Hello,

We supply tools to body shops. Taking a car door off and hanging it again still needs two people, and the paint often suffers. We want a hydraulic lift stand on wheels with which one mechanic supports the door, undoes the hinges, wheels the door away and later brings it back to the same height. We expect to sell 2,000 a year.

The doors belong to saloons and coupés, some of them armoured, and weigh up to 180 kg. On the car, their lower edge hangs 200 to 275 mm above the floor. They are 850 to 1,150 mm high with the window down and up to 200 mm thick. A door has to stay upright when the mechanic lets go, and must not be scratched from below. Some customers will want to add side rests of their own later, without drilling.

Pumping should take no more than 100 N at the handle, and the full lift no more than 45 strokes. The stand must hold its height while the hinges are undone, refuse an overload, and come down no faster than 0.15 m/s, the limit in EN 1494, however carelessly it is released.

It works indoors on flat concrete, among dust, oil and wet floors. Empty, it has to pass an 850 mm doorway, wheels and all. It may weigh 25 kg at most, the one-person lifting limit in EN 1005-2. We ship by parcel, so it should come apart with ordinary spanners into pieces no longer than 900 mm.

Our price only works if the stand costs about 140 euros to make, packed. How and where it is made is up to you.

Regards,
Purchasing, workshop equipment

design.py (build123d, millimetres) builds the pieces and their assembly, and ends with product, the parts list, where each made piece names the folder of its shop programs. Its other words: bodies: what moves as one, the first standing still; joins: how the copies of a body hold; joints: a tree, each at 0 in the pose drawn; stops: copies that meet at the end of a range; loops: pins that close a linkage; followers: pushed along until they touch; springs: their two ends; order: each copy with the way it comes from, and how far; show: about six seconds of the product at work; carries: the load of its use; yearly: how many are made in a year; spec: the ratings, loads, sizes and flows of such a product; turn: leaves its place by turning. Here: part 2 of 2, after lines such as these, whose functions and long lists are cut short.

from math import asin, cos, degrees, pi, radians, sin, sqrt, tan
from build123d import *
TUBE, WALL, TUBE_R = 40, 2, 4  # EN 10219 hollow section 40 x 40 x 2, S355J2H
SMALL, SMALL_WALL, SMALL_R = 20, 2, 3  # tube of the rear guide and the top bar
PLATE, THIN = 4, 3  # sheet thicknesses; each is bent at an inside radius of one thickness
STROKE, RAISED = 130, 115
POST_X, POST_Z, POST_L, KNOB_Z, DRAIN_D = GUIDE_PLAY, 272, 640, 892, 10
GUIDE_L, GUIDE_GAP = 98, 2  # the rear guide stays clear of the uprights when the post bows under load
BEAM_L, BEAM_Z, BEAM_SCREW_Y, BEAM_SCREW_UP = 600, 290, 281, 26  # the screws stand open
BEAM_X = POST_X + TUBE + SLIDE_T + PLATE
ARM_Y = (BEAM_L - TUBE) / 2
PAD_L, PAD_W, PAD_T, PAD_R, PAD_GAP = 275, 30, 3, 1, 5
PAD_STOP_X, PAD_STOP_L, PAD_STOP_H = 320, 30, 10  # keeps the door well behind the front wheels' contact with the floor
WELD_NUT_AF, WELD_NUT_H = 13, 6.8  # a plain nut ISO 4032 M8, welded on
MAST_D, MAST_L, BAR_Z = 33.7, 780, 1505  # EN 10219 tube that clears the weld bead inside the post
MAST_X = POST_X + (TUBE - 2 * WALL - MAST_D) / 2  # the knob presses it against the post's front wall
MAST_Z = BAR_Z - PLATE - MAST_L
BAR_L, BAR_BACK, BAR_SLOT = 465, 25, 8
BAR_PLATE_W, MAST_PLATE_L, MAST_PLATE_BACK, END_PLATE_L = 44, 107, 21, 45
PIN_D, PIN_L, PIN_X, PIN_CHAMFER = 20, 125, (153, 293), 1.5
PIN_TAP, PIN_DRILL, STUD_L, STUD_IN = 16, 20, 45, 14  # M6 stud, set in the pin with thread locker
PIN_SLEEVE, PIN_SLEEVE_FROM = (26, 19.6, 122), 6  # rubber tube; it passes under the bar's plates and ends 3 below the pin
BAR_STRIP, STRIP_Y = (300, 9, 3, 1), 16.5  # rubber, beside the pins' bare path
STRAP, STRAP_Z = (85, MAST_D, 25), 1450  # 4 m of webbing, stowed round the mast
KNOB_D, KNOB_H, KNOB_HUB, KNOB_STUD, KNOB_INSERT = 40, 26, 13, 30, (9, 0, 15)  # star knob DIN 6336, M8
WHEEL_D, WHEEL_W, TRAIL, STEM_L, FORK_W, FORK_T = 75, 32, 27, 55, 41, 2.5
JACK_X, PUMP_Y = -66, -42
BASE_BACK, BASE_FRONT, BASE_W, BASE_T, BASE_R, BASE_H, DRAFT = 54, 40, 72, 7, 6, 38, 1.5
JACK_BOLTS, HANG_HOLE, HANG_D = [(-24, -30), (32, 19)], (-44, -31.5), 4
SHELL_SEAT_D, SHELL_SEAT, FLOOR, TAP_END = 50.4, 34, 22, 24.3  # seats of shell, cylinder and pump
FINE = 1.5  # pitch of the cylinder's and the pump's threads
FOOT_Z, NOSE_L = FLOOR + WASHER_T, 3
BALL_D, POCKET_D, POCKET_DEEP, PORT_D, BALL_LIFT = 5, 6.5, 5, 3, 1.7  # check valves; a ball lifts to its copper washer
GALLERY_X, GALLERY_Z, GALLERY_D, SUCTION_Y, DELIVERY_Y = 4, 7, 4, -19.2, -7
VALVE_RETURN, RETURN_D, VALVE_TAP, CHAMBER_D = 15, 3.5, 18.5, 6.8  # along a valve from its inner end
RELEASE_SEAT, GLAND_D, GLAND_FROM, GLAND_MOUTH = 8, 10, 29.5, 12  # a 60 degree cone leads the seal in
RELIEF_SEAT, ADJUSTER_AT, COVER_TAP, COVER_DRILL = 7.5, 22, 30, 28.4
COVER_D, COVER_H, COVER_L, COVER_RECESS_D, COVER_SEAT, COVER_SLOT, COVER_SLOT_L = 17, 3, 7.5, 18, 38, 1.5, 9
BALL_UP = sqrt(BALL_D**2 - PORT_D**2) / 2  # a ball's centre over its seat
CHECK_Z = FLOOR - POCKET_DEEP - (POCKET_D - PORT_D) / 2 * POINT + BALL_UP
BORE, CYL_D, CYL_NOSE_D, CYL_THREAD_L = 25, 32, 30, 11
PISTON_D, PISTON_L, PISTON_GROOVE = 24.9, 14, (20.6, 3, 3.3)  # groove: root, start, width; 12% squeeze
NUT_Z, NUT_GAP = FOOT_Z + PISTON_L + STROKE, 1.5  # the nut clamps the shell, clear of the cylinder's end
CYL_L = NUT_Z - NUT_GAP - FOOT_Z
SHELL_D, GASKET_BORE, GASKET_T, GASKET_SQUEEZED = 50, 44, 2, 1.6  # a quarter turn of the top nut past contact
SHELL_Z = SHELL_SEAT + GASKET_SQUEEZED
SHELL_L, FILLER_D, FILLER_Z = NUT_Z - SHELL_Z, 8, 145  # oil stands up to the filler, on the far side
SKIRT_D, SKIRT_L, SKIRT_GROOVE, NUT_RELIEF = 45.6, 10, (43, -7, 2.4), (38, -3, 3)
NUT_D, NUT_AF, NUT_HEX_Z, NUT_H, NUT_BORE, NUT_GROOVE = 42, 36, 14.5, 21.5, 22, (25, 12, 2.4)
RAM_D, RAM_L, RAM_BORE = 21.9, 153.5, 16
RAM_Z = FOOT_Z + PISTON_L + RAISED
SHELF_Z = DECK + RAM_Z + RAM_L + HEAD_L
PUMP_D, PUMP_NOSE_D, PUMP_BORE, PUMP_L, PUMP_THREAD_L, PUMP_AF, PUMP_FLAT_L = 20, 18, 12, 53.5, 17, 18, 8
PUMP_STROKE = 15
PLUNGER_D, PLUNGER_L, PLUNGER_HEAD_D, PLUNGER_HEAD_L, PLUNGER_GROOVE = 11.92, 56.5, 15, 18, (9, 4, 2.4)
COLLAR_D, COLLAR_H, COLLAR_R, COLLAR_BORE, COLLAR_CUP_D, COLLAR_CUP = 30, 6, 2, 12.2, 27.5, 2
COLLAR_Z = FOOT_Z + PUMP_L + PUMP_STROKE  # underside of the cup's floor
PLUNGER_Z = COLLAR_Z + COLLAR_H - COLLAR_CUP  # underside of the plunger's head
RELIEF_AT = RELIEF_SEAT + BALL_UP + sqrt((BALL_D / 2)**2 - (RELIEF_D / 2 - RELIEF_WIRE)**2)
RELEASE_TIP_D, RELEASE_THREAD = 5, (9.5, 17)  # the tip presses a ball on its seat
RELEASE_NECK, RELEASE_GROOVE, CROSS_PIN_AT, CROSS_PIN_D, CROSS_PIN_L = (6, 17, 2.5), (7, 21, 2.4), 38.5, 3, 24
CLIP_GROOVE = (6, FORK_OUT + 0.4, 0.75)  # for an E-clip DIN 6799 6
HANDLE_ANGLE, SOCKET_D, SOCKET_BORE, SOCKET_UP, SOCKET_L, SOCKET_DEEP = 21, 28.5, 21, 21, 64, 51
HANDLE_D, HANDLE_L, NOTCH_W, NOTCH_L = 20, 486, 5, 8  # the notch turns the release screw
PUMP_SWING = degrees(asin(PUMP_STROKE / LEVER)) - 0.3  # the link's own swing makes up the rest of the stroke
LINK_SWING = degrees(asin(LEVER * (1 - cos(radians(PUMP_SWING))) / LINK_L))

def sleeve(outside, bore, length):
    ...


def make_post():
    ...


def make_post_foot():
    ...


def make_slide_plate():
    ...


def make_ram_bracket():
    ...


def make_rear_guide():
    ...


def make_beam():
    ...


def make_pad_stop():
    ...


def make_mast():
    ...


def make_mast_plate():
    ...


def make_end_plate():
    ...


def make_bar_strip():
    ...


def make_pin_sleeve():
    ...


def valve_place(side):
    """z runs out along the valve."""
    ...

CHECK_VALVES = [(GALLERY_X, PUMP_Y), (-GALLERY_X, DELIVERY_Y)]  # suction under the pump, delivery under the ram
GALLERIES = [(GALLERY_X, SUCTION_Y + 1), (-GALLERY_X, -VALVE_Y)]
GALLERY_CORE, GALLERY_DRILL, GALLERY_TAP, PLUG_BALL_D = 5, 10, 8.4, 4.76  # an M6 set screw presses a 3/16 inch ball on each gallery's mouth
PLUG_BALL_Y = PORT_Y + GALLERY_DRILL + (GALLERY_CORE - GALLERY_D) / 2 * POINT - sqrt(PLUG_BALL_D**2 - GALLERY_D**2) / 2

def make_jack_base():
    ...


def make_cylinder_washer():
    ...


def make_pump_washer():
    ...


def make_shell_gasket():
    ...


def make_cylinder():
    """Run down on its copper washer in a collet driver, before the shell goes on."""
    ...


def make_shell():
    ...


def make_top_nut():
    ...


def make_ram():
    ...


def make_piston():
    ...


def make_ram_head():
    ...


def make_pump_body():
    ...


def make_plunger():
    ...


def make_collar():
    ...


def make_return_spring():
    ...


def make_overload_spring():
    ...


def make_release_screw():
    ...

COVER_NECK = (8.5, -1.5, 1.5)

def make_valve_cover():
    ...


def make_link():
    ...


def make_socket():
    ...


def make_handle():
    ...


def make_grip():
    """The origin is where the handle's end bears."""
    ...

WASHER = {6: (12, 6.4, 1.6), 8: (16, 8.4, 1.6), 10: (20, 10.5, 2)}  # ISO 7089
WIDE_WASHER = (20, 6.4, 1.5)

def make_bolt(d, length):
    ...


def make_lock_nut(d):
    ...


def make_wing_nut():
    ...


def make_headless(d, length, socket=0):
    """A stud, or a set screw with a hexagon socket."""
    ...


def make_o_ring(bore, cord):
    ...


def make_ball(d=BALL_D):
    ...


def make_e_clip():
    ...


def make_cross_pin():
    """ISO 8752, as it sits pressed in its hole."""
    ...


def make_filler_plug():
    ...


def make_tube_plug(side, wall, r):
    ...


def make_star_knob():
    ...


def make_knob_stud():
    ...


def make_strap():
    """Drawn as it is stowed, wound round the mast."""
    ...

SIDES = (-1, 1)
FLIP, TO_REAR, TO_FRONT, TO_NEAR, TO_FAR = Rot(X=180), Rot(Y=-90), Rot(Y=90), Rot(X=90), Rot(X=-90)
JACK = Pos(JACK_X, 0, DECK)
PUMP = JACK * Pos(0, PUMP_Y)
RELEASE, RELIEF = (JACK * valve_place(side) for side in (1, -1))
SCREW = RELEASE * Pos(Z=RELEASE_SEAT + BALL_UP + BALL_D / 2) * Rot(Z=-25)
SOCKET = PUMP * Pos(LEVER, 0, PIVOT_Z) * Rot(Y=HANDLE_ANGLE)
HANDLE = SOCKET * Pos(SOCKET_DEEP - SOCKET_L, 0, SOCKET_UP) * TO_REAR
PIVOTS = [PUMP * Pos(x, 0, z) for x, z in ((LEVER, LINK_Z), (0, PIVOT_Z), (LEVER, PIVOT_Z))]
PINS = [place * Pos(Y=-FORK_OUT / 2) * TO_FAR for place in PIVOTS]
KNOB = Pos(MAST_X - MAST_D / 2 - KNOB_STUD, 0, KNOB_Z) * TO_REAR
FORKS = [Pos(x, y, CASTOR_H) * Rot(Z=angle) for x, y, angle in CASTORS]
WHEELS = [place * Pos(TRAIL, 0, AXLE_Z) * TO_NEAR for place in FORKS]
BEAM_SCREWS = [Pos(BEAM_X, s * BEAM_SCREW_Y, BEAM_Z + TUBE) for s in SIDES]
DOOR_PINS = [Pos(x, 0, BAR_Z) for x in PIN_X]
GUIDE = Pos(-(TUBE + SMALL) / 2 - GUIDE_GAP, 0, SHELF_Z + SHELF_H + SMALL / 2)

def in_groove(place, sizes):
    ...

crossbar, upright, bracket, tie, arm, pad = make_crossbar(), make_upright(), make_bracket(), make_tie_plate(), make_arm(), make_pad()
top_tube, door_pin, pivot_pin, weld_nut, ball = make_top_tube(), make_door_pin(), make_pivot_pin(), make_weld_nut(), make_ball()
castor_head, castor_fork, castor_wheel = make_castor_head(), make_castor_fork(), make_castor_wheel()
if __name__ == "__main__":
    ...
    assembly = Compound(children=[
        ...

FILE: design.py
        *[place * castor_head for place in FORKS[2:]],  # Castor head
        *[place * castor_fork for place in FORKS[2:]],  # Castor fork
        *[place * castor_wheel for place in WHEELS[2:]],  # Castor wheel
        *[place * Pos(Z=TUBE) * make_lock_nut(12) for place in FORKS],  # Castor nut
        Pos(POST_X, 0, POST_Z) * make_post(),  # Post-1

        Pos(POST_X, 0, POST_Z - PLATE) * make_post_foot(),  # Post foot-1
        Pos(POST_X + TUBE / 2, 0, BEAM_Z + TUBE / 2) * Plane.YZ.location * make_slide_plate(),  # Slide plate-1
        Pos(POST_X - TUBE / 2, 0, SHELF_Z) * Rot(Z=180) * make_ram_bracket(),  # Ram bracket-1
        GUIDE * make_rear_guide(),  # Rear guide-1
        *[GUIDE * turn * Pos(Z=GUIDE_L / 2) * make_tube_plug(SMALL, SMALL_WALL, SMALL_R) for turn in (TO_NEAR, TO_FAR)],  # Guide plug
        Pos(BEAM_X, 0, BEAM_Z + TUBE / 2) * make_beam(),  # Beam-1
        *[Pos(BEAM_X - TUBE / 2, s * ARM_Y, BEAM_Z) * FLIP * arm for s in SIDES],  # Arm
        *[Pos(BEAM_X + TUBE / 2 + PAD_GAP + PAD_L / 2, s * ARM_Y, BEAM_Z) * pad for s in SIDES],  # Pad
        *[Pos(PAD_STOP_X + PAD_STOP_L / 2, s * ARM_Y, BEAM_Z + PAD_T) * make_pad_stop() for s in SIDES],  # Pad stop
        *[place * weld_nut for place in BEAM_SCREWS],  # Weld nut
        Pos(POST_X - TUBE / 2, 0, KNOB_Z) * TO_REAR * weld_nut,  # Weld nut-3
        *[place * Pos(Z=BEAM_SCREW_UP) * make_bolt(8, 30) for place in BEAM_SCREWS],  # Beam screw
        KNOB * make_star_knob(),  # Star knob-1
        KNOB * make_knob_stud(),  # Knob stud-1
        Pos(MAST_X, 0, MAST_Z) * make_mast(),  # Mast-1
        Pos(MAST_PLATE_L / 2 - MAST_PLATE_BACK, 0, BAR_Z - PLATE) * make_mast_plate(),  # Mast plate-1
        Pos(BAR_L - BAR_BACK - END_PLATE_L / 2, 0, BAR_Z - PLATE) * make_end_plate(),  # End plate-1
        *[Pos(-BAR_BACK, s * (BAR_SLOT + SMALL) / 2, BAR_Z + SMALL / 2) * top_tube for s in SIDES],  # Top tube
        *[Pos((MAST_PLATE_L - MAST_PLATE_BACK + BAR_L - BAR_BACK - END_PLATE_L) / 2, s * STRIP_Y, BAR_Z) * FLIP * make_bar_strip() for s in SIDES],  # Bar strip
        Pos(MAST_X, 0, STRAP_Z) * make_strap(),  # Strap-1
        *[place * door_pin for place in DOOR_PINS],  # Door pin
        *[place * Pos(Z=-PIN_SLEEVE_FROM - PIN_SLEEVE[2]) * make_pin_sleeve() for place in DOOR_PINS],  # Pin sleeve
        *[place * Pos(Z=STUD_L - STUD_IN) * make_headless(6, STUD_L) for place in DOOR_PINS],  # Pin stud
        *[place * Pos(Z=SMALL) * sleeve(*WIDE_WASHER) for place in DOOR_PINS],  # Pin washer
        *[place * Pos(Z=SMALL + WIDE_WASHER[2]) * make_wing_nut() for place in DOOR_PINS],  # Wing nut
        JACK * make_jack_base(),  # Jack base-1
        *[JACK * Pos(x, y, -PLATE) * FLIP * sleeve(*WASHER[6]) for x, y in JACK_BOLTS],  # Jack washer
        *[JACK * Pos(x, y, -PLATE - WASHER[6][2]) * FLIP * make_bolt(6, 16) for x, y in JACK_BOLTS],  # Jack bolt
        *[JACK * Pos(x, PLUG_BALL_Y, GALLERY_Z) * make_ball(PLUG_BALL_D) for x, _ in GALLERIES],  # Gallery ball
        *[JACK * Pos(x, PLUG_BALL_Y - PLUG_BALL_D / 2 - 6, GALLERY_Z) * TO_NEAR * make_headless(6, 6, 3) for x, _ in GALLERIES],  # Gallery plug
        *[JACK * Pos(x, y, CHECK_Z) * ball for x, y in CHECK_VALVES],  # Valve ball
        RELIEF * Pos(Z=RELIEF_SEAT + BALL_UP) * ball,  # Valve ball-3
        RELEASE * Pos(Z=RELEASE_SEAT + BALL_UP) * ball,  # Valve ball-4
        RELIEF * Pos(Z=RELIEF_AT) * make_overload_spring(),  # Overload spring-1
        RELIEF * Pos(Z=ADJUSTER_AT + 6) * make_headless(8, 6, 4),  # Overload adjuster-1
        RELIEF * Pos(Z=COVER_SEAT) * sleeve(14, 10.2, 1),  # Cover ring-1
        RELIEF * Pos(Z=COVER_SEAT + 1) * Rot(Z=45) * make_valve_cover(),  # Valve cover-1
        SCREW * make_release_screw(),  # Release screw-1
        in_groove(SCREW, RELEASE_GROOVE) * make_o_ring(7, 1.8),  # Release seal-1
        SCREW * Pos(Z=CROSS_PIN_AT) * TO_NEAR * make_cross_pin(),  # Cross pin-1
        JACK * Pos(Z=FLOOR) * make_cylinder_washer(),  # Cylinder washer-1
        JACK * Pos(Z=FOOT_Z) * make_cylinder(),  # Cylinder-1
        JACK * Pos(Z=SHELL_SEAT) * make_shell_gasket(),  # Shell gasket-1
        JACK * Pos(Z=SHELL_Z) * make_shell(),  # Shell-1
        JACK * Pos(0, SHELL_D / 2, FILLER_Z) * TO_FAR * make_filler_plug(),  # Filler plug-1
        JACK * Pos(Z=NUT_Z) * make_top_nut(),  # Top nut-1
        in_groove(JACK * Pos(Z=NUT_Z), SKIRT_GROOVE) * make_o_ring(43, 1.8),  # Shell seal-1
        in_groove(JACK * Pos(Z=NUT_Z), NUT_GROOVE) * make_o_ring(21.2, 1.8),  # Ram seal-1
        JACK * Pos(Z=RAM_Z - PISTON_L) * make_piston(),  # Piston-1

        in_groove(JACK * Pos(Z=RAM_Z - PISTON_L), PISTON_GROOVE) * make_o_ring(20.5, 2.5),  # Piston seal-1
        JACK * Pos(Z=RAM_Z) * make_ram(),  # Ram-1
        JACK * Pos(Z=RAM_Z + RAM_L) * Rot(Z=-10) * make_ram_head(),  # Ram head-1
        PUMP * Pos(Z=FLOOR) * make_pump_washer(),  # Pump washer-1
        PUMP * Pos(Z=FOOT_Z) * make_pump_body(),  # Pump body-1
        PUMP * Pos(Z=PLUNGER_Z - PLUNGER_L) * make_plunger(),  # Plunger-1
        in_groove(PUMP * Pos(Z=PLUNGER_Z - PLUNGER_L), PLUNGER_GROOVE) * make_o_ring(9, 1.8),  # Plunger seal-1
        PUMP * Pos(Z=COLLAR_Z - COLLAR_CUP) * make_collar(),  # Collar-1
        PUMP * Pos(Z=BASE_H) * make_return_spring(),  # Return spring-1
        PIVOTS[0] * make_link(),  # Link-1
        SOCKET * make_socket(),  # Socket-1
        *[place * pivot_pin for place in PINS],  # Pivot pin
        *[place * Pos(Z=CLIP_GROOVE[1]) * Rot(Z=180) * make_e_clip() for place in PINS],  # E-clip
        HANDLE * make_handle(),  # Handle-1
        HANDLE * Pos(Z=HANDLE_L) * make_grip(),  # Grip-1
    ])


# ---- The product
YELLOW, ORANGE = "#ecba0c paint", "#f5a50a paint"
S235, S355, FREE = "mild steel S235", "structural steel S355", "free-cutting steel 11SMnPb30"
X, Y, Z, BACK, NEAR, DOWN = [1, 0, 0], [0, 1, 0], [0, 0, 1], [-1, 0, 0], [0, -1, 0], [0, 0, -1]


def made(material, finish, *names):
    return {name: {"folder": name.lower().replace(" ", "_"), "material": material, "finish": finish} for name in names}


def thread(male, d, pitch, z0, z1, y=0):
    return {"male": male, "d": d, "pitch": pitch, "from": [0, y, z0], "to": [0, y, z1]}


def copies(name, *numbers):
    return [f"{name}-{n}" for n in numbers]


def at(place, z=0):
    return list((place * Pos(Z=z)).position)


def way(place):
    return list(place.z_axis.direction)


def put(names, side=None, travel=30):
    names = [names] if isinstance(names, str) else names
    return {"put": names, "from": side, "travel": travel} if side else {"put": names}


def joint(name, kind, on, moves, place, axis, **more):
    return {"name": name, "type": kind, "on": on, "moves": moves, "at": at(place), "axis": axis, **more}


CASTOR = "swivel castor 75 x 32, nylon wheel, stem M12 x 55, 135 kg"  # a front one bears 103 kg with the load on the pads' tips
STAR_KNOB = "star knob 40, M8x30 stud, DIN 6336"
pieces = {
    **made(S355, YELLOW, "Crossbar", "Spine", "Upright", "Post", "Beam", "Frame sleeve", "Beam sleeve"),
    **made(S355, ORANGE, "Handle"),
    **made(S355, "zinc steel", "Tie sleeve"),
    **made(S235, YELLOW, "Packer", "Bracket", "Jack seat", "Lower tie", "Tie plate", "Handle ring", "Hook", "Post foot",
           "Slide plate", "Ram bracket", "Rear guide", "Arm", "Mast", "Mast plate", "End plate", "Top tube"),
    **made(S235, ORANGE, "Shell"),
    **made(S235, "steel", "Cylinder"),
    **made("steel C45", "chrome", "Ram", "Plunger"),
    **made("steel C45", ORANGE, "Pivot pin"),
    **made(FREE, ORANGE, "Top nut", "Ram head", "Pump body", "Release screw", "Valve cover"),
    **made(FREE, "zinc steel", "Door pin", "Collar"),
    **made("cast iron", ORANGE, "Jack base"),
    **made("cast iron", "cast iron", "Piston"),
    **made("cast steel", ORANGE, "Link", "Socket"),
    **made("copper", "copper", "Cylinder washer", "Pump washer"),
    **made("spring steel", "zinc steel", "Return spring"),
    **made("spring steel", "steel", "Overload spring"),
    **made("rubber NBR", "black rubber", "Shell gasket"),
    **made("rubber NBR", "black rubber", "Pad", "Pad stop", "Bar strip", "Pin sleeve", "Grip"),

    **{name: {"bought": size, "finish": "zinc steel"} for name, size in {  # bright zinc plated, ISO 4042
        "Frame bolt": "ISO4017 M10x60", "Frame washer": "ISO7089 M10", "Frame nut": "ISO7040 M10", "Castor nut": "ISO7040 M12",
        "Tie bolt": "ISO4017 M8x65", "Tie washer": "ISO7089 M8", "Tie nut": "ISO7040 M8", "Beam screw": "ISO4017 M8x30",
        "Jack bolt": "ISO4017 M6x16", "Jack washer": "ISO7089 M6", "Pin stud": "ROD M6x45", "Wing nut": "DIN315 M6"}.items()},
    **{name: {"bought": size} for name, size in {
        "Overload adjuster": "ISO4026 M8x6", "Valve ball": "BALL 5", "Gallery ball": "BALL 4.76", "E-clip": "DIN6799 6"}.items()},
    **{name: {"bought": "ORING " + size, "material": "rubber NBR"} for name, size in {
        "Release seal": "7x1.8", "Plunger seal": "9x1.8", "Piston seal": "20.5x2.5", "Ram seal": "21.2x1.8", "Shell seal": "43x1.8"}.items()},
    "Gallery plug": {"bought": "ISO4026 M6x6", "finish": ORANGE},
    "Pin washer": {"bought": "large or penny washer M6, 20 x 1.5, zinc steel", "material": "zinc steel", "finish": "zinc steel"},
    "Cover ring": {"bought": "flat sealing ring DIN 7603 10 x 14 x 1, copper, for M10", "material": "copper", "finish": "copper"},
    "Cross pin": {"bought": "slotted spring pin ISO 8752 3 x 24, heavy duty, 6.32 kN", "material": "spring steel", "finish": ORANGE, "flexible": True},
    "Filler plug": {"bought": "rubber oil filler plug for an 8 mm hole", "material": "rubber CR", "finish": "black rubber"},  # bears ozone and mineral oil
    "Weld nut": {"bought": "ISO4032 M8", "material": S235, "finish": YELLOW},  # its thread is plugged for coating
    "Upright plug": {"bought": "tube end plug or cap, plug for tube 40 x 40 x 1-2.5", "material": "polyethylene", "finish": "black plastic", "grams": 9},
    "Guide plug": {"bought": "tube end plug or cap, plug for tube 20 x 20 x 1-2", "material": "polyethylene", "finish": "black plastic", "grams": 2},
    "Star knob": {"bought": STAR_KNOB, "material": "pa6, glass-filled", "finish": "black plastic", "grams": 16.5},
    "Knob stud": {"bought": STAR_KNOB, "material": "zinc steel", "finish": "zinc steel", "threads": [thread(True, 8, 1.25, 0, -KNOB_STUD)]},
    "Castor head": {"bought": CASTOR, "material": "zinc steel", "finish": "zinc steel", "grams": 100, "threads": [thread(True, 12, 1.75, 0, STEM_L)]},
    "Castor fork": {"bought": CASTOR, "material": "zinc steel", "finish": "zinc steel", "grams": 150},
    "Castor wheel": {"bought": CASTOR, "material": "PA6", "finish": "black plastic", "grams": 115},
    "Strap": {"bought": "soft lashing strap with cam buckle, nylon, 25 mm x 4 m", "material": "PA6", "finish": "black plastic", "grams": 200},
}
for part in ("head", "fork", "wheel"):
    pieces[f"Rear castor {part}"] = {**pieces[f"Castor {part}"], "bought": CASTOR + ", brake on wheel and swivel, pedal within 100 mm of the stem"}
pieces["Rear castor fork"]["grams"] = 250
CASTOR_COPIES = [("Rear castor", 1), ("Rear castor", 2), ("Castor", 1), ("Castor", 2)]  # in the order of CASTORS
pieces["Cylinder"]["threads"] = [thread(True, CYL_D, FINE, NOSE_L, NOSE_L + CYL_THREAD_L), thread(True, CYL_D, FINE, CYL_L, CYL_L - CYL_THREAD_L)]
pieces["Top nut"]["threads"] = [thread(False, CYL_D, FINE, -SKIRT_L, NUT_RELIEF[1])]
pieces["Pump body"]["threads"] = [thread(True, PUMP_D, FINE, NOSE_L, PUMP_THREAD_L)]
pieces["Release screw"]["threads"] = [thread(True, 8, 1.25, *RELEASE_THREAD)]
pieces["Valve cover"]["threads"] = [thread(True, 10, 1, -COVER_L, COVER_NECK[1])]
pieces["Jack base"]["threads"] = [thread(False, CYL_D, FINE, SHELL_SEAT, TAP_END), thread(False, PUMP_D, FINE, BASE_H, TAP_END, PUMP_Y)] + [
    {"male": False, "d": d, "pitch": pitch, "from": at(valve_place(side), start), "to": at(valve_place(side), end)}
    for side, d, pitch, start, end in ((1, 8, 1.25, GLAND_FROM, VALVE_TAP), (-1, 10, 1, COVER_SEAT, COVER_TAP))]

WELDS = {  # MIG fillets; their beads are not drawn
    "Spine-1": ["Upright-1", "Packer-1", "Bracket-2", "Jack seat-1"], "Jack seat-1": ["Upright-1", "Upright-2", "Bracket-1"],
    "Upright-1": ["Lower tie-1", "Handle ring-1", "Hook-1"], "Upright-2": ["Packer-1", "Lower tie-1"],
    "Crossbar-1": copies("Frame sleeve", 1, 2), "Crossbar-2": copies("Frame sleeve", 3, 4),
    "Post-1": ["Post foot-1", "Slide plate-1", "Ram bracket-1", "Weld nut-3"], "Slide plate-1": ["Bracket-3"], "Ram bracket-1": ["Rear guide-1"],
    "Beam-1": ["Arm-1", "Arm-2", "Weld nut-1", "Weld nut-2", *copies("Beam sleeve", 1, 2)],
    # The mast plate is welded to the top tubes along its sides and across its ends, so that they bend as one
    "Mast plate-1": ["Mast-1", "Top tube-1", "Top tube-2"], "End plate-1": ["Top tube-1", "Top tube-2"]}
PRESSED = [("Upright plug-1", "Upright-1"), ("Upright plug-2", "Upright-2"), ("Guide plug-1", "Rear guide-1"), ("Guide plug-2", "Rear guide-1"),
           ("Piston-1", "Ram-1"), ("Ram head-1", "Ram-1"), ("Cross pin-1", "Release screw-1"), ("Filler plug-1", "Shell-1"), ("Grip-1", "Handle-1"),
           ("Pin sleeve-1", "Door pin-1"), ("Pin sleeve-2", "Door pin-2"), ("Strap-1", "Mast-1")]  # the strap's buckle draws it tight
LOCKED = [*[(f"Pin stud-{n}", f"Door pin-{n}") for n in (1, 2)],
          *[(copy, "Jack base-1") for copy in (*copies("Gallery plug", 1, 2), *copies("Jack bolt", 1, 2), "Overload adjuster-1")]]
MAST_DOWN, MAST_UP = POST_Z - MAST_Z, POST_Z + POST_L - MAST_Z  # from the post's foot to out of the post
PIN_BACK, PIN_OUT = MAST_PLATE_L - MAST_PLATE_BACK + PIN_D / 2, BAR_L - BAR_BACK - END_PLATE_L - PIN_D / 2
PIN_ROOM = PIN_X[1] - PIN_X[0] - PIN_SLEEVE[0]
LOOSENED = {"wing nut 1": 90, "wing nut 2": 90}
LIFT_PER_STROKE = PUMP_STROKE * (PUMP_BORE / BORE)**2
RATED_N, WORKING_BAR, OVERLOAD_BAR = 1960, 55, 65
RESERVOIR, PUMP_ROOM, UNDER_RAM = at(JACK * Pos(Y=(CYL_D + SHELL_D) / 4 - 1), 100), at(PUMP, FOOT_Z + 5), at(JACK, FOOT_Z + 20)
RELEASED = {"release": 360, "release ball": 1.25}
VALVES = [(RESERVOIR, PUMP_ROOM, {"suction": BALL_LIFT}), (PUMP_ROOM, UNDER_RAM, {"delivery": BALL_LIFT}),
          (UNDER_RAM, RESERVOIR, RELEASED), (PUMP_ROOM, RESERVOIR, {"overload": 1})]

product = {
    "name": "Hydraulic car door dolly",
    "yearly": 2000,
    "pieces": pieces,
    "bodies": {
        "frame": [],
        "ram": ["Ram-1", "Piston-1", "Piston seal-1", "Ram head-1"],
        "carriage": ["Post-1", "Post foot-1", "Slide plate-1", "Bracket-3", "Ram bracket-1", "Rear guide-1", "Beam-1", "Weld nut-3",
                     *[c for name in ("Guide plug", "Arm", "Pad", "Pad stop", "Weld nut", "Beam sleeve") for c in copies(name, 1, 2)],
                     *[c for name in ("Frame bolt", "Frame washer", "Frame nut") for c in copies(name, 5, 6)]],
        "knob": ["Star knob-1", "Knob stud-1"],
        **{f"beam screw {n}": [f"Beam screw-{n}"] for n in (1, 2)},
        "mast": ["Mast-1", "Mast plate-1", "End plate-1", "Top tube-1", "Top tube-2", *copies("Bar strip", 1, 2), "Strap-1"],
        **{f"door pin {n}": [f"Door pin-{n}", f"Pin sleeve-{n}", f"Pin stud-{n}", f"Pin washer-{n}"] for n in (1, 2)},
        **{f"wing nut {n}": [f"Wing nut-{n}"] for n in (1, 2)},
        "plunger": ["Plunger-1", "Plunger seal-1", "Collar-1", "Return spring-1"],  # only the spring's top moves with it
        "socket": ["Socket-1", *copies("Pivot pin", 2, 3), *copies("E-clip", 2, 3)],  # the pivot pins are free in all their eyes
        "link": ["Link-1", "Pivot pin-1", "E-clip-1"],
        "handle": ["Handle-1", "Grip-1"],
        "release": ["Release screw-1", "Release seal-1", "Cross pin-1"],
        "suction ball": ["Valve ball-1"], "delivery ball": ["Valve ball-2"], "overload ball": ["Valve ball-3"], "release ball": ["Valve ball-4"],
        **{f"fork {n}": [f"{name} fork-{copy}"] for n, (name, copy) in enumerate(CASTOR_COPIES, 1)},
        **{f"wheel {n}": [f"{name} wheel-{copy}"] for n, (name, copy) in enumerate(CASTOR_COPIES, 1)},
    },
    "joins": [*[[a, b, "weld"] for a, others in WELDS.items() for b in others], *[[a, b, "press"] for a, b in PRESSED],
              *[[f"{a}-{n}", f"{b}-{n}", "glue"] for a, b in (("Pad", "Arm"), ("Pad stop", "Pad"), ("Bar strip", "Top tube")) for n in (1, 2)], *[[a, b, "glue"] for a, b in LOCKED]],
    "joints": [
        # The ram stands on oil that the piston seal traps in the cylinder, while the delivery and release balls are seated
        joint("lift", "slide", "frame", "ram", JACK, Z, range=[-RAISED, STROKE - RAISED], holds_by=["Piston seal-1", "Cylinder-1"]),
        joint("carriage", "slide", "frame", "carriage", Pos(Z=SHELF_Z), Z, range=[-RAISED, STROKE - RAISED]),
        joint("plunger", "slide", "frame", "plunger", PIVOTS[1], Z, range=[-PUMP_STROKE, 0]),
        joint("pump", "hinge", "plunger", "socket", PIVOTS[1], NEAR, range=[0, PUMP_SWING]),
        joint("link", "hinge", "frame", "link", PIVOTS[0], NEAR, range=[0, LINK_SWING + 0.1]),
        joint("handle", "slide", "socket", "handle", HANDLE, way(HANDLE), range=[0, SOCKET_DEEP + 5], comes_out=True),
        joint("release", "screw", "frame", "release", SCREW, way(SCREW), pitch=1.25, range=[0, 8 * 360], comes_out=True),
        joint("release ball", "slide", "frame", "release ball", RELEASE, way(RELEASE), range=[0, RELEASED["release ball"]], after={"release": 360}, holds_by="load"),
        joint("suction", "slide", "frame", "suction ball", JACK * Pos(*CHECK_VALVES[0], CHECK_Z), Z, range=[0, BALL_LIFT], holds_by="load"),
        joint("delivery", "slide", "frame", "delivery ball", JACK * Pos(*CHECK_VALVES[1], CHECK_Z), Z, range=[0, BALL_LIFT], holds_by="load"),
        joint("overload", "slide", "frame", "overload ball", RELIEF, way(RELIEF), range=[0, 1], holds_by="load"),  # the oil's flow sets its lift
        joint("knob", "screw", "carriage", "knob", KNOB, BACK, pitch=1.25, range=[0, 9 * 360], comes_out=True),
        joint("mast", "turn-slide", "carriage", "mast", Pos(MAST_X, 0, KNOB_Z), Z, range={"slide": [MAST_DOWN, MAST_UP], "turn": [-180, 180]},
              after={"knob": 360}, comes_out=True, holds_by=["Knob stud-1", "Mast-1"]),
        # Each door pin's range ends at the other as drawn; when that is moved, both run the whole slot
        joint("door pin 1", "slide", "mast", "door pin 1", DOOR_PINS[0], X, range=[PIN_BACK - PIN_X[0], PIN_ROOM], after=LOOSENED, holds_by=["Door pin-1", "Top tube-1"]),
        joint("door pin 2", "slide", "mast", "door pin 2", DOOR_PINS[1], X, range=[-PIN_ROOM, PIN_OUT - PIN_X[1]], after=LOOSENED, holds_by=["Door pin-2", "Top tube-1"]),
        *[joint(f"wing nut {n}", "screw", f"door pin {n}", f"wing nut {n}", place, Z, pitch=1, range=[0, 10 * 360], comes_out=True) for n, place in enumerate(DOOR_PINS, 1)],
        *[joint(f"beam screw {n}", "screw", "carriage", f"beam screw {n}", place, Z, pitch=1.25, range=[(WELD_NUT_H - BEAM_SCREW_UP) / 1.25 * 360, 10 * 360], comes_out=True)
          for n, place in enumerate(BEAM_SCREWS, 1)],
        *[joint(f"swivel {n}", "hinge", "frame", f"fork {n}", place, Z) for n, place in enumerate(FORKS, 1)],
        *[joint(f"wheel {n}", "hinge", f"fork {n}", f"wheel {n}", place, way(place)) for n, place in enumerate(WHEELS, 1)],
    ],
    "loops": [{"between": ["link", "socket"], "at": at(PIVOTS[2]), "axis": Y}],
    "followers": [{"joint": "carriage", "between": ["Ram bracket-1", "Ram head-1"], "toward": -1}],
    "stops": [{"joint": "lift", "at": -RAISED, "between": ["Piston-1", "Cylinder washer-1"]},
              {"joint": "lift", "at": STROKE - RAISED, "between": ["Piston-1", "Top nut-1"]},
              *[{"joint": name, "at": 0, "between": ["Socket-1", "Link-1"]} for name in ("pump", "plunger")],
              {"joint": "pump", "at": PUMP_SWING, "between": ["Collar-1", "Pump body-1"]},
              {"joint": "release", "at": 0, "between": ["Release screw-1", "Valve ball-4"]}],
    "springs": [{"copy": "Return spring-1", "from": ["plunger", at(PUMP, COLLAR_Z)], "to": ["frame", at(PUMP, BASE_H)]},
                {"copy": "Overload spring-1", "from": ["overload ball", at(RELIEF, RELIEF_AT)], "to": ["frame", at(RELIEF, ADJUSTER_AT)]}],
    "order": [
        put("Spine-1"), put("Bracket-2", X), put("Packer-1", Y), put("Upright-1", NEAR), put("Upright-2", Y), put("Jack seat-1", BACK), put("Bracket-1", BACK),
        put("Lower tie-1", BACK), put(["Handle ring-1", "Hook-1"], NEAR),
        *[{"group": f"crossbar {n}", "steps": [put(f"Crossbar-{n}"), put(copies("Frame sleeve", 2 * n - 1, 2 * n), Z, 45)]} for n in (1, 2)],
        put("@crossbar 1", DOWN, 50), put("@crossbar 2", DOWN, 50), put(copies("Frame bolt", 1, 2, 3, 4), Z, 70),
        put(copies("Frame washer", 1, 2, 3, 4), DOWN), put(copies("Frame nut", 1, 2, 3, 4), DOWN),
        *[put([f"{name} {part}-{copy}" for part in ("head", "fork", "wheel")], DOWN, 65) for name, copy in CASTOR_COPIES], put(copies("Castor nut", 1, 2, 3, 4), Z),
        {"group": "ram", "steps": [put("Ram-1"), put("Piston-1", DOWN), put("Ram head-1", Z), put("Piston seal-1", DOWN)]},
        {"group": "nut", "steps": [put("Top nut-1"), put("Shell seal-1", DOWN), put("Ram seal-1", Z)]},
        {"group": "release", "steps": [put("Release screw-1"), put("Release seal-1", way(SCREW * FLIP)), put("Cross pin-1", way(SCREW * TO_NEAR))]},
        {"group": "plunger", "steps": [put("Plunger-1"), put("Collar-1", DOWN, 65), put("Plunger seal-1", DOWN)]},
        {"group": "jack", "steps": [
            put("Jack base-1"), put(copies("Gallery ball", 1, 2), NEAR), put(copies("Gallery plug", 1, 2), NEAR),
            # A punch drives a spare ball onto each of the four reamed seats and coins a land 0.2 wide, which is not drawn
            put(copies("Valve ball", 1, 2), Z), put(["Cylinder washer-1", "Pump washer-1"], Z),
            put(["Cylinder-1", "Pump body-1"], Z), put("Valve ball-4", way(RELEASE), 40), put("@release", way(RELEASE), 40),
            put("@ram", Z, 40), put("Shell gasket-1", Z, 320), put("Shell-1", Z, 320), put("@nut", Z, 190),
            put("Return spring-1", Z, 50), put("@plunger", Z, 65), put("Link-1", Z), put("Pivot pin-1", NEAR), put("Socket-1", Z),
            put(copies("Pivot pin", 2, 3), NEAR), put(copies("E-clip", 1, 2, 3), X, 10),
            *[put(name, way(RELIEF), 40) for name in ("Valve ball-3", "Overload spring-1", "Overload adjuster-1")],
            put("Filler plug-1", Y, 10),  # 90 cm3 of oil go in before the plug; the oil is no piece
            # The jack is pumped against a load cell, the adjuster set to 3190 N before its locker cures, and a hold test run; then the cover goes on
            put("Cover ring-1", way(RELIEF)), put("Valve cover-1", way(RELIEF))]},
        put("@jack", Z, 20), put(copies("Jack washer", 1, 2), DOWN, 45), put(copies("Jack bolt", 1, 2), DOWN, 60),
        {"group": "post", "steps": [
            put("Post-1"), put("Post foot-1", DOWN), put("Slide plate-1", X), put("Bracket-3", X), put(["Ram bracket-1", "Weld nut-3"], BACK), put("Rear guide-1", Z),
            put("Guide plug-1", NEAR), put("Guide plug-2", Y)]},
        put("@post", Z, 520),  # the post, the slide plate and the uprights' fronts are greased first
        put("Tie plate-1", BACK), put(copies("Tie washer", 1, 2), BACK), put(copies("Tie bolt", 1, 2), BACK, 70),
        put(copies("Tie sleeve", 1, 2), X, 60), put("Tie plate-2", X), put(copies("Tie washer", 3, 4), X), put(copies("Tie nut", 1, 2), X),
        put(copies("Upright plug", 1, 2), Z),
        {"group": "beam", "steps": [
            put("Beam-1"), put(copies("Arm", 1, 2), DOWN), put(copies("Weld nut", 1, 2), Z), put(copies("Beam sleeve", 1, 2), Z, 45),
            put(copies("Pad", 1, 2), Z), put(copies("Pad stop", 1, 2), Z), put(copies("Beam screw", 1, 2), Z)]},
        put("@beam", X, 50), put(copies("Frame bolt", 5, 6), Z, 70), put(copies("Frame washer", 5, 6), DOWN), put(copies("Frame nut", 5, 6), DOWN),
        {"group": "mast", "steps": [put("Mast-1"), put("Mast plate-1", Z), put(copies("Top tube", 1, 2), Z), put("End plate-1", DOWN),
                                     put(copies("Bar strip", 1, 2), DOWN), put("Strap-1", DOWN, 760)]},
        put("@mast", Z, 200), put(["Star knob-1", "Knob stud-1"], BACK),
        *[step for n in (1, 2) for step in ({"group": f"pin {n}", "steps": [put(f"Door pin-{n}"), put(f"Pin stud-{n}", Z), put(f"Pin sleeve-{n}", DOWN, 130)]}, put(f"@pin {n}", DOWN, 40))],
        put(copies("Pin washer", 1, 2), Z), put(copies("Wing nut", 1, 2), Z),
        {"group": "handle", "steps": [put("Handle-1"), put("Grip-1", way(HANDLE), 100)]}, put("@handle", way(HANDLE), 60),
    ],

    "show": [
        {"move": RELEASED, "seconds": 0.3}, {"move": {"lift": -RAISED}, "seconds": 1.2}, {"move": dict.fromkeys(RELEASED, 0), "seconds": 0.3},
        *[step for n in range(1, 11) for step in ({"move": {"pump": 32, "lift": n * LIFT_PER_STROKE - RAISED}, "seconds": 0.2}, {"move": {"pump": 0}, "seconds": 0.15})],
        {"move": {"knob": 360, **LOOSENED}, "seconds": 0.3}, {"move": {"mast.slide": -250}, "seconds": 0.8},
        {"move": {"door pin 1": 30, "door pin 2": -30}, "seconds": 0.5}, {"move": {"knob": 0, "wing nut 1": 0, "wing nut 2": 0}, "seconds": 0.3},
    ],
    "carries": [{"on": ["Pad-1", "Pad-2"], "newtons": RATED_N}],
    "spec": {
        "size": [None, None, 1530], "grams": 24600,
        "work": [{"drive": "pump", "by": "arm", "out": "plunger", "travel": PUMP_STROKE - 0.5, "newtons": round(WORKING_BAR / 10 * pi / 4 * PUMP_BORE**2)}],
        "loads": [{"joint": "pump", "newtons": 196}, *[{"in": copy, "bar": OVERLOAD_BAR} for copy in ("Cylinder-1", "Pump body-1")]],
        "flows": [{"of": "hydraulic oil", "bar": WORKING_BAR, "in": inlet, "out": outlet, "open": opened, "shut": dict.fromkeys(opened, 0)}
                  for inlet, outlet, opened in VALVES],
    },
}
